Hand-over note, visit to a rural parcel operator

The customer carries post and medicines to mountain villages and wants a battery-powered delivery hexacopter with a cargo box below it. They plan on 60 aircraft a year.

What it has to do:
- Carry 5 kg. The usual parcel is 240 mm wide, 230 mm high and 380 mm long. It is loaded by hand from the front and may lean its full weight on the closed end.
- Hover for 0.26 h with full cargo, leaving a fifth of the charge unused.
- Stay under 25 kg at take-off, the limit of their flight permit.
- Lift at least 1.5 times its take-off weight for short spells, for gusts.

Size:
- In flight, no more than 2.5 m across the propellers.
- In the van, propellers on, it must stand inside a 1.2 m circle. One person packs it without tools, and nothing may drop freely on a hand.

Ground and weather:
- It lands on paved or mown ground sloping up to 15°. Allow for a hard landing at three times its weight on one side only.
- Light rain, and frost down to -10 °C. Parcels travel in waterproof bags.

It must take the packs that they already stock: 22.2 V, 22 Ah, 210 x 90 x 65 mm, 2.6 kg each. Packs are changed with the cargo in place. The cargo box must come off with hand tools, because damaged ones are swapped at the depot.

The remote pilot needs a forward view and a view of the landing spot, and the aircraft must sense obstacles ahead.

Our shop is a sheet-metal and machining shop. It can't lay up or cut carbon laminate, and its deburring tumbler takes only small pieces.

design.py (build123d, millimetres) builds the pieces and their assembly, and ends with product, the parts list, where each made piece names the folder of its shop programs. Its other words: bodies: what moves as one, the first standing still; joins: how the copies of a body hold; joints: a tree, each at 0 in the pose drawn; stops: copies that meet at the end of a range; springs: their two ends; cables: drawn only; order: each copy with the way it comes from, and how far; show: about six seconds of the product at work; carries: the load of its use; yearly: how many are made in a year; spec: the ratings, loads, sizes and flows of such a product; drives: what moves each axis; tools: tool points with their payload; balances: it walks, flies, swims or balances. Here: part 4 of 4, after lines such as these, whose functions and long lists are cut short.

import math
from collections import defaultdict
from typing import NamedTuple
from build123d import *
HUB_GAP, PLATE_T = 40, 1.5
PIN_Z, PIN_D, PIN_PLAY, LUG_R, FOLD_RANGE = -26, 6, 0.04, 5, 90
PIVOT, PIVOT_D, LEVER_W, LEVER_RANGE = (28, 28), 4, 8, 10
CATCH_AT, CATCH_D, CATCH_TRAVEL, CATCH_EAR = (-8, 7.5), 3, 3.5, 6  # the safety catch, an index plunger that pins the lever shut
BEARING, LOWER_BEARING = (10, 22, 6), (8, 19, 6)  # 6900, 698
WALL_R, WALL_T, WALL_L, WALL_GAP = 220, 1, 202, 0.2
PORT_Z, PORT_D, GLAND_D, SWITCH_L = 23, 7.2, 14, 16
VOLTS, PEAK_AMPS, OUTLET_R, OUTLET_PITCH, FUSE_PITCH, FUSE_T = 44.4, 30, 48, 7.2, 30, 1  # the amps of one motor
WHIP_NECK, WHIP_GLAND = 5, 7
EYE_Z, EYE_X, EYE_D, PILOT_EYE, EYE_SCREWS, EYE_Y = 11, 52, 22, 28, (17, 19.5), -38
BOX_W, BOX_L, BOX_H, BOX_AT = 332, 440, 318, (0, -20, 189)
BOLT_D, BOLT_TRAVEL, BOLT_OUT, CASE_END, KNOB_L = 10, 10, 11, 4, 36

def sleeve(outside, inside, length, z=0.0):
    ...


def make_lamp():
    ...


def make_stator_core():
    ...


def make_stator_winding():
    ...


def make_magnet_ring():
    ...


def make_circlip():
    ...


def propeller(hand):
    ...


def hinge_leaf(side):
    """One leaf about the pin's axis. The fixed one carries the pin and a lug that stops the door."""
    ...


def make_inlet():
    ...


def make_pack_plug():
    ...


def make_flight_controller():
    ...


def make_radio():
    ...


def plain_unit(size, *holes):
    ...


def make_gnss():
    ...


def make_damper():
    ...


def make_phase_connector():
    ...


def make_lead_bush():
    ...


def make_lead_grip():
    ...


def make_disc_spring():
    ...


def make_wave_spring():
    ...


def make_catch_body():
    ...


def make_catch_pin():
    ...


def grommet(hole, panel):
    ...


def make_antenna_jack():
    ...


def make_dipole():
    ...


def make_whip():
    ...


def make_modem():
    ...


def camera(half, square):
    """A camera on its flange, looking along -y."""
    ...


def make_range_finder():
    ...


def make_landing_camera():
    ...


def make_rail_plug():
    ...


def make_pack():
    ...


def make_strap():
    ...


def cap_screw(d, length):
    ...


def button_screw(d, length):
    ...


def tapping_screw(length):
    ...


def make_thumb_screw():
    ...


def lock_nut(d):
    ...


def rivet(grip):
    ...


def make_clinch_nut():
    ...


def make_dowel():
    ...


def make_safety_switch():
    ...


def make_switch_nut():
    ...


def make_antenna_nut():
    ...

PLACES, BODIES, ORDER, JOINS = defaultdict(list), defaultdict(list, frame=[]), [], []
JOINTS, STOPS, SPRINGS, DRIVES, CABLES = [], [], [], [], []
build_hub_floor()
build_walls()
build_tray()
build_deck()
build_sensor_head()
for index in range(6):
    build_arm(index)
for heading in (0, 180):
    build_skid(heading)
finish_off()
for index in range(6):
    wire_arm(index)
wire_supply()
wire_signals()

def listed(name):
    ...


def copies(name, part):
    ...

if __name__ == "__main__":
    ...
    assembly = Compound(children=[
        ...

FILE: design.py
        *copies("Pack socket", make_inlet()),  # Pack socket
        *copies("Plate grommet", grommet(GLAND_D, PLATE_T)),  # Plate grommet
        *copies("Whip antenna", make_whip()),  # Whip antenna
        *copies("Modem", make_modem()),  # Modem
        *copies("Antenna jack", make_antenna_jack()),  # Antenna jack
        *copies("Antenna nut", make_antenna_nut()),  # Antenna nut
        *copies("Dipole antenna", make_dipole()),  # Dipole antenna
        *copies("Safety switch", make_safety_switch()),  # Safety switch
        *copies("Switch nut", make_switch_nut()),  # Switch nut
        *copies("Wall grommet", grommet(GLAND_D, WALL_T)),  # Wall grommet
        *copies("Flight controller", make_flight_controller()),  # Flight controller
        *copies("Damper", make_damper()),  # Damper
        *copies("Video radio", make_radio()),  # Video radio
        *copies("Receiver", plain_unit((36, 22, 12))),  # Receiver
        *copies("Small grommet", grommet(WHIP_GLAND, PLATE_T)),  # Small grommet
        *copies("Satellite receiver", make_gnss()),  # Satellite receiver
        *copies("Obstacle camera", camera(EYE_SCREWS[0], False)),  # Obstacle camera
        *copies("Pilot camera", camera(EYE_SCREWS[1], True)),  # Pilot camera
        *copies("Range finder", make_range_finder()),  # Range finder
        *copies("Landing camera", make_landing_camera()),  # Landing camera
        *copies("Lead bush", make_lead_bush()),  # Lead bush
        *copies("Lead grip", make_lead_grip()),  # Lead grip
        *copies("Disc spring", make_disc_spring()),  # Disc spring
        *copies("Catch body", make_catch_body()),  # Catch body
        *copies("Catch pin", make_catch_pin()),  # Catch pin
        *copies("Magnet ring", make_magnet_ring()),  # Magnet ring
        *copies("Wave spring", make_wave_spring()),  # Wave spring
        *copies("Stator core", make_stator_core()),  # Stator core
        *copies("Stator winding", make_stator_winding()),  # Stator winding
        *copies("Retaining ring", make_circlip()),  # Retaining ring
        *copies("Phase connector", make_phase_connector()),  # Phase connector
        *copies("Navigation lamp", make_lamp()),  # Navigation lamp
        *copies("Hinge leaf", hinge_leaf(1)),  # Hinge leaf
        *copies("Hinge jamb leaf", hinge_leaf(-1)),  # Hinge jamb leaf
        *copies("Rail plug", make_rail_plug()),  # Rail plug
        *copies("Battery pack", make_pack()),  # Battery pack
        *copies("Pack strap", make_strap()),  # Pack strap
        *copies("Pack plug", make_pack_plug()),  # Pack plug
        *copies("Thumb screw M4x8", make_thumb_screw()),  # Thumb screw M4x8
        *copies("Propeller clockwise", propeller(-1)),  # Propeller clockwise
        *copies("Propeller anticlockwise", propeller(1)),  # Propeller anticlockwise
        *copies("Upper inner ring", sleeve(13.8, BEARING[0], BEARING[2])),  # Upper inner ring
        *copies("Lower inner ring", sleeve(11.5, LOWER_BEARING[0], LOWER_BEARING[2])),  # Lower inner ring
        *copies("Upper outer ring", sleeve(BEARING[1], 14.4, BEARING[2])),  # Upper outer ring
        *copies("Lower outer ring", sleeve(LOWER_BEARING[1], 12.1, LOWER_BEARING[2])),  # Lower outer ring
        *copies("Clinch nut", make_clinch_nut()),  # Clinch nut
        *copies("Latch pivot", make_dowel()),  # Latch pivot
        *copies("Black screw M3x6", cap_screw(3, 6)),  # Black screw M3x6
        *copies("Black screw M3x8", cap_screw(3, 8)),  # Black screw M3x8
        *copies("Button screw M3x5", button_screw(3, 5)),  # Button screw M3x5
        *copies("Button screw M3x6", button_screw(3, 6)),  # Button screw M3x6
        *copies("Button screw M3x10", button_screw(3, 10)),  # Button screw M3x10
        *copies("Button screw M4x10", button_screw(4, 10)),  # Button screw M4x10
        *copies("Button screw M4x12", button_screw(4, 12)),  # Button screw M4x12
        *copies("Button screw M5x10", button_screw(5, 10)),  # Button screw M5x10
        *copies("Button screw M6x10", button_screw(6, 10)),  # Button screw M6x10
        *copies("Cap screw M3x10", cap_screw(3, 10)),  # Cap screw M3x10
        *copies("Cap screw M3x12", cap_screw(3, 12)),  # Cap screw M3x12
        *copies("Cap screw M3x16", cap_screw(3, 16)),  # Cap screw M3x16
        *copies("Cap screw M4x10", cap_screw(4, 10)),  # Cap screw M4x10
        *copies("Cap screw M4x16", cap_screw(4, 16)),  # Cap screw M4x16
        *copies("Cap screw M4x20", cap_screw(4, 20)),  # Cap screw M4x20
        *copies("Cap screw M4x35", cap_screw(4, 35)),  # Cap screw M4x35
        *copies("Cap screw M5x16", cap_screw(5, 16)),  # Cap screw M5x16
        *copies("Lock nut M3", lock_nut(3)),  # Lock nut M3
        *copies("Lock nut M4", lock_nut(4)),  # Lock nut M4
        *copies("Lock nut M6", lock_nut(6)),  # Lock nut M6
        *copies("Rivet 3x1.4", rivet(1.4)),  # Rivet 3x1.4
        *copies("Rivet 3x1.6", rivet(1.6)),  # Rivet 3x1.6
        *copies("Rivet 3x2.4", rivet(2.4)),  # Rivet 3x2.4
        *copies("Rivet 3x2.5", rivet(2.5)),  # Rivet 3x2.5
        *copies("Rivet 3x2.8", rivet(2.8)),  # Rivet 3x2.8
        *copies("Rivet 3x3.1", rivet(3.1)),  # Rivet 3x3.1
        *copies("Tapping screw 2.9x9.5", tapping_screw(9.5)),  # Tapping screw 2.9x9.5
    ])

SPIN_UP = {f"rotor {n}": 1440 for n in range(1, 7)}
product = {
    "name": "Delivery hexacopter with cargo box",
    "yearly": 60,
    "pieces": {name: listed(name) for name in PLACES},
    "bodies": dict(BODIES),
    "joins": JOINS,
    "joints": JOINTS,
    "stops": STOPS,
    "springs": SPRINGS,
    "drives": DRIVES,
    "tools": [{"on": "Box floor-1", "at": [0, BOX_AT[1], BOX_AT[2] - BOX_H / 2 + 12], "payload_kg": 5}],
    "balances": True,
    # 44.4 V, 67 A in hover at 24 kg, 180 A for seconds: two packs in series, by 180 A anti-spark plugs (the manual cut-off), 6 AWG leads, 250 A terminals and
    # a 200 A fuse, to the power board. Each motor: its own 40 A fuse and 60 A speed controller (30 A peak), by an XT60 outlet and 12 AWG leads; three 14 AWG
    # phases run through the arm to bullet plugs under the mount's cover. No brakes or encoders. Two branches, each with its own fuse, feed the regulator board.
    # 5 V 2 A, twice, one from each branch: to the flight controller, which feeds satellite receiver, control receiver, range finder, current sensor and the
    # two obstacle cameras, and reads the cameras' distances over CAN. It reads the pack's voltage from the power board's 16:1 divider, and turns home at 42 V.
    # 12 V 2 A, behind a fuse of its own: to the video radio and its fan, and by its second inlet to pilot camera, landing camera and modem.
    # The regulator board's sockets are JST VH for the packs' voltage, XH for 5 V and the smaller PH for 12 V, which takes no 5 V lead's plug.
    # Lamps: 12 V from their arm's controller.
    # The safety switch and the receiver's motor-cut channel block the six signal leads at the flight controller.
    "cables": CABLES,
    "order": ORDER,
    "carries": [{"on": ["Runner-1", "Runner-2"], "newtons": 50}],
    "show": [
        {"move": {"bolt": BOLT_TRAVEL}, "seconds": 0.3},
        {"move": {"door": 120}, "seconds": 0.9},
        {"move": {"door": 0}, "seconds": 0.8},
        {"move": {"bolt": 0}, "seconds": 0.2},
        {"move": SPIN_UP, "seconds": 2.4, "steady": True},
        {"move": {f"catch {n}": CATCH_TRAVEL for n in range(1, 7)}, "seconds": 0.2},
        {"move": {**{f"latch {n}": LEVER_RANGE for n in range(1, 7)}, **{name: 1440 + angle for j in JOINTS for name, angle in j.get("after", {}).items() if name in SPIN_UP}}, "seconds": 0.5},
        {"move": {f"fold {n}": FOLD_RANGE for n in range(1, 7)}, "seconds": 1.4},
    ],
    "spec": {"grams": 19000, "volts": VOLTS, "watts": 2980, "run_hours": 0.26},  # the mass, without cargo, is the budget, and the tally is 20.6 kg; power and time are for hover at 24 kg
}
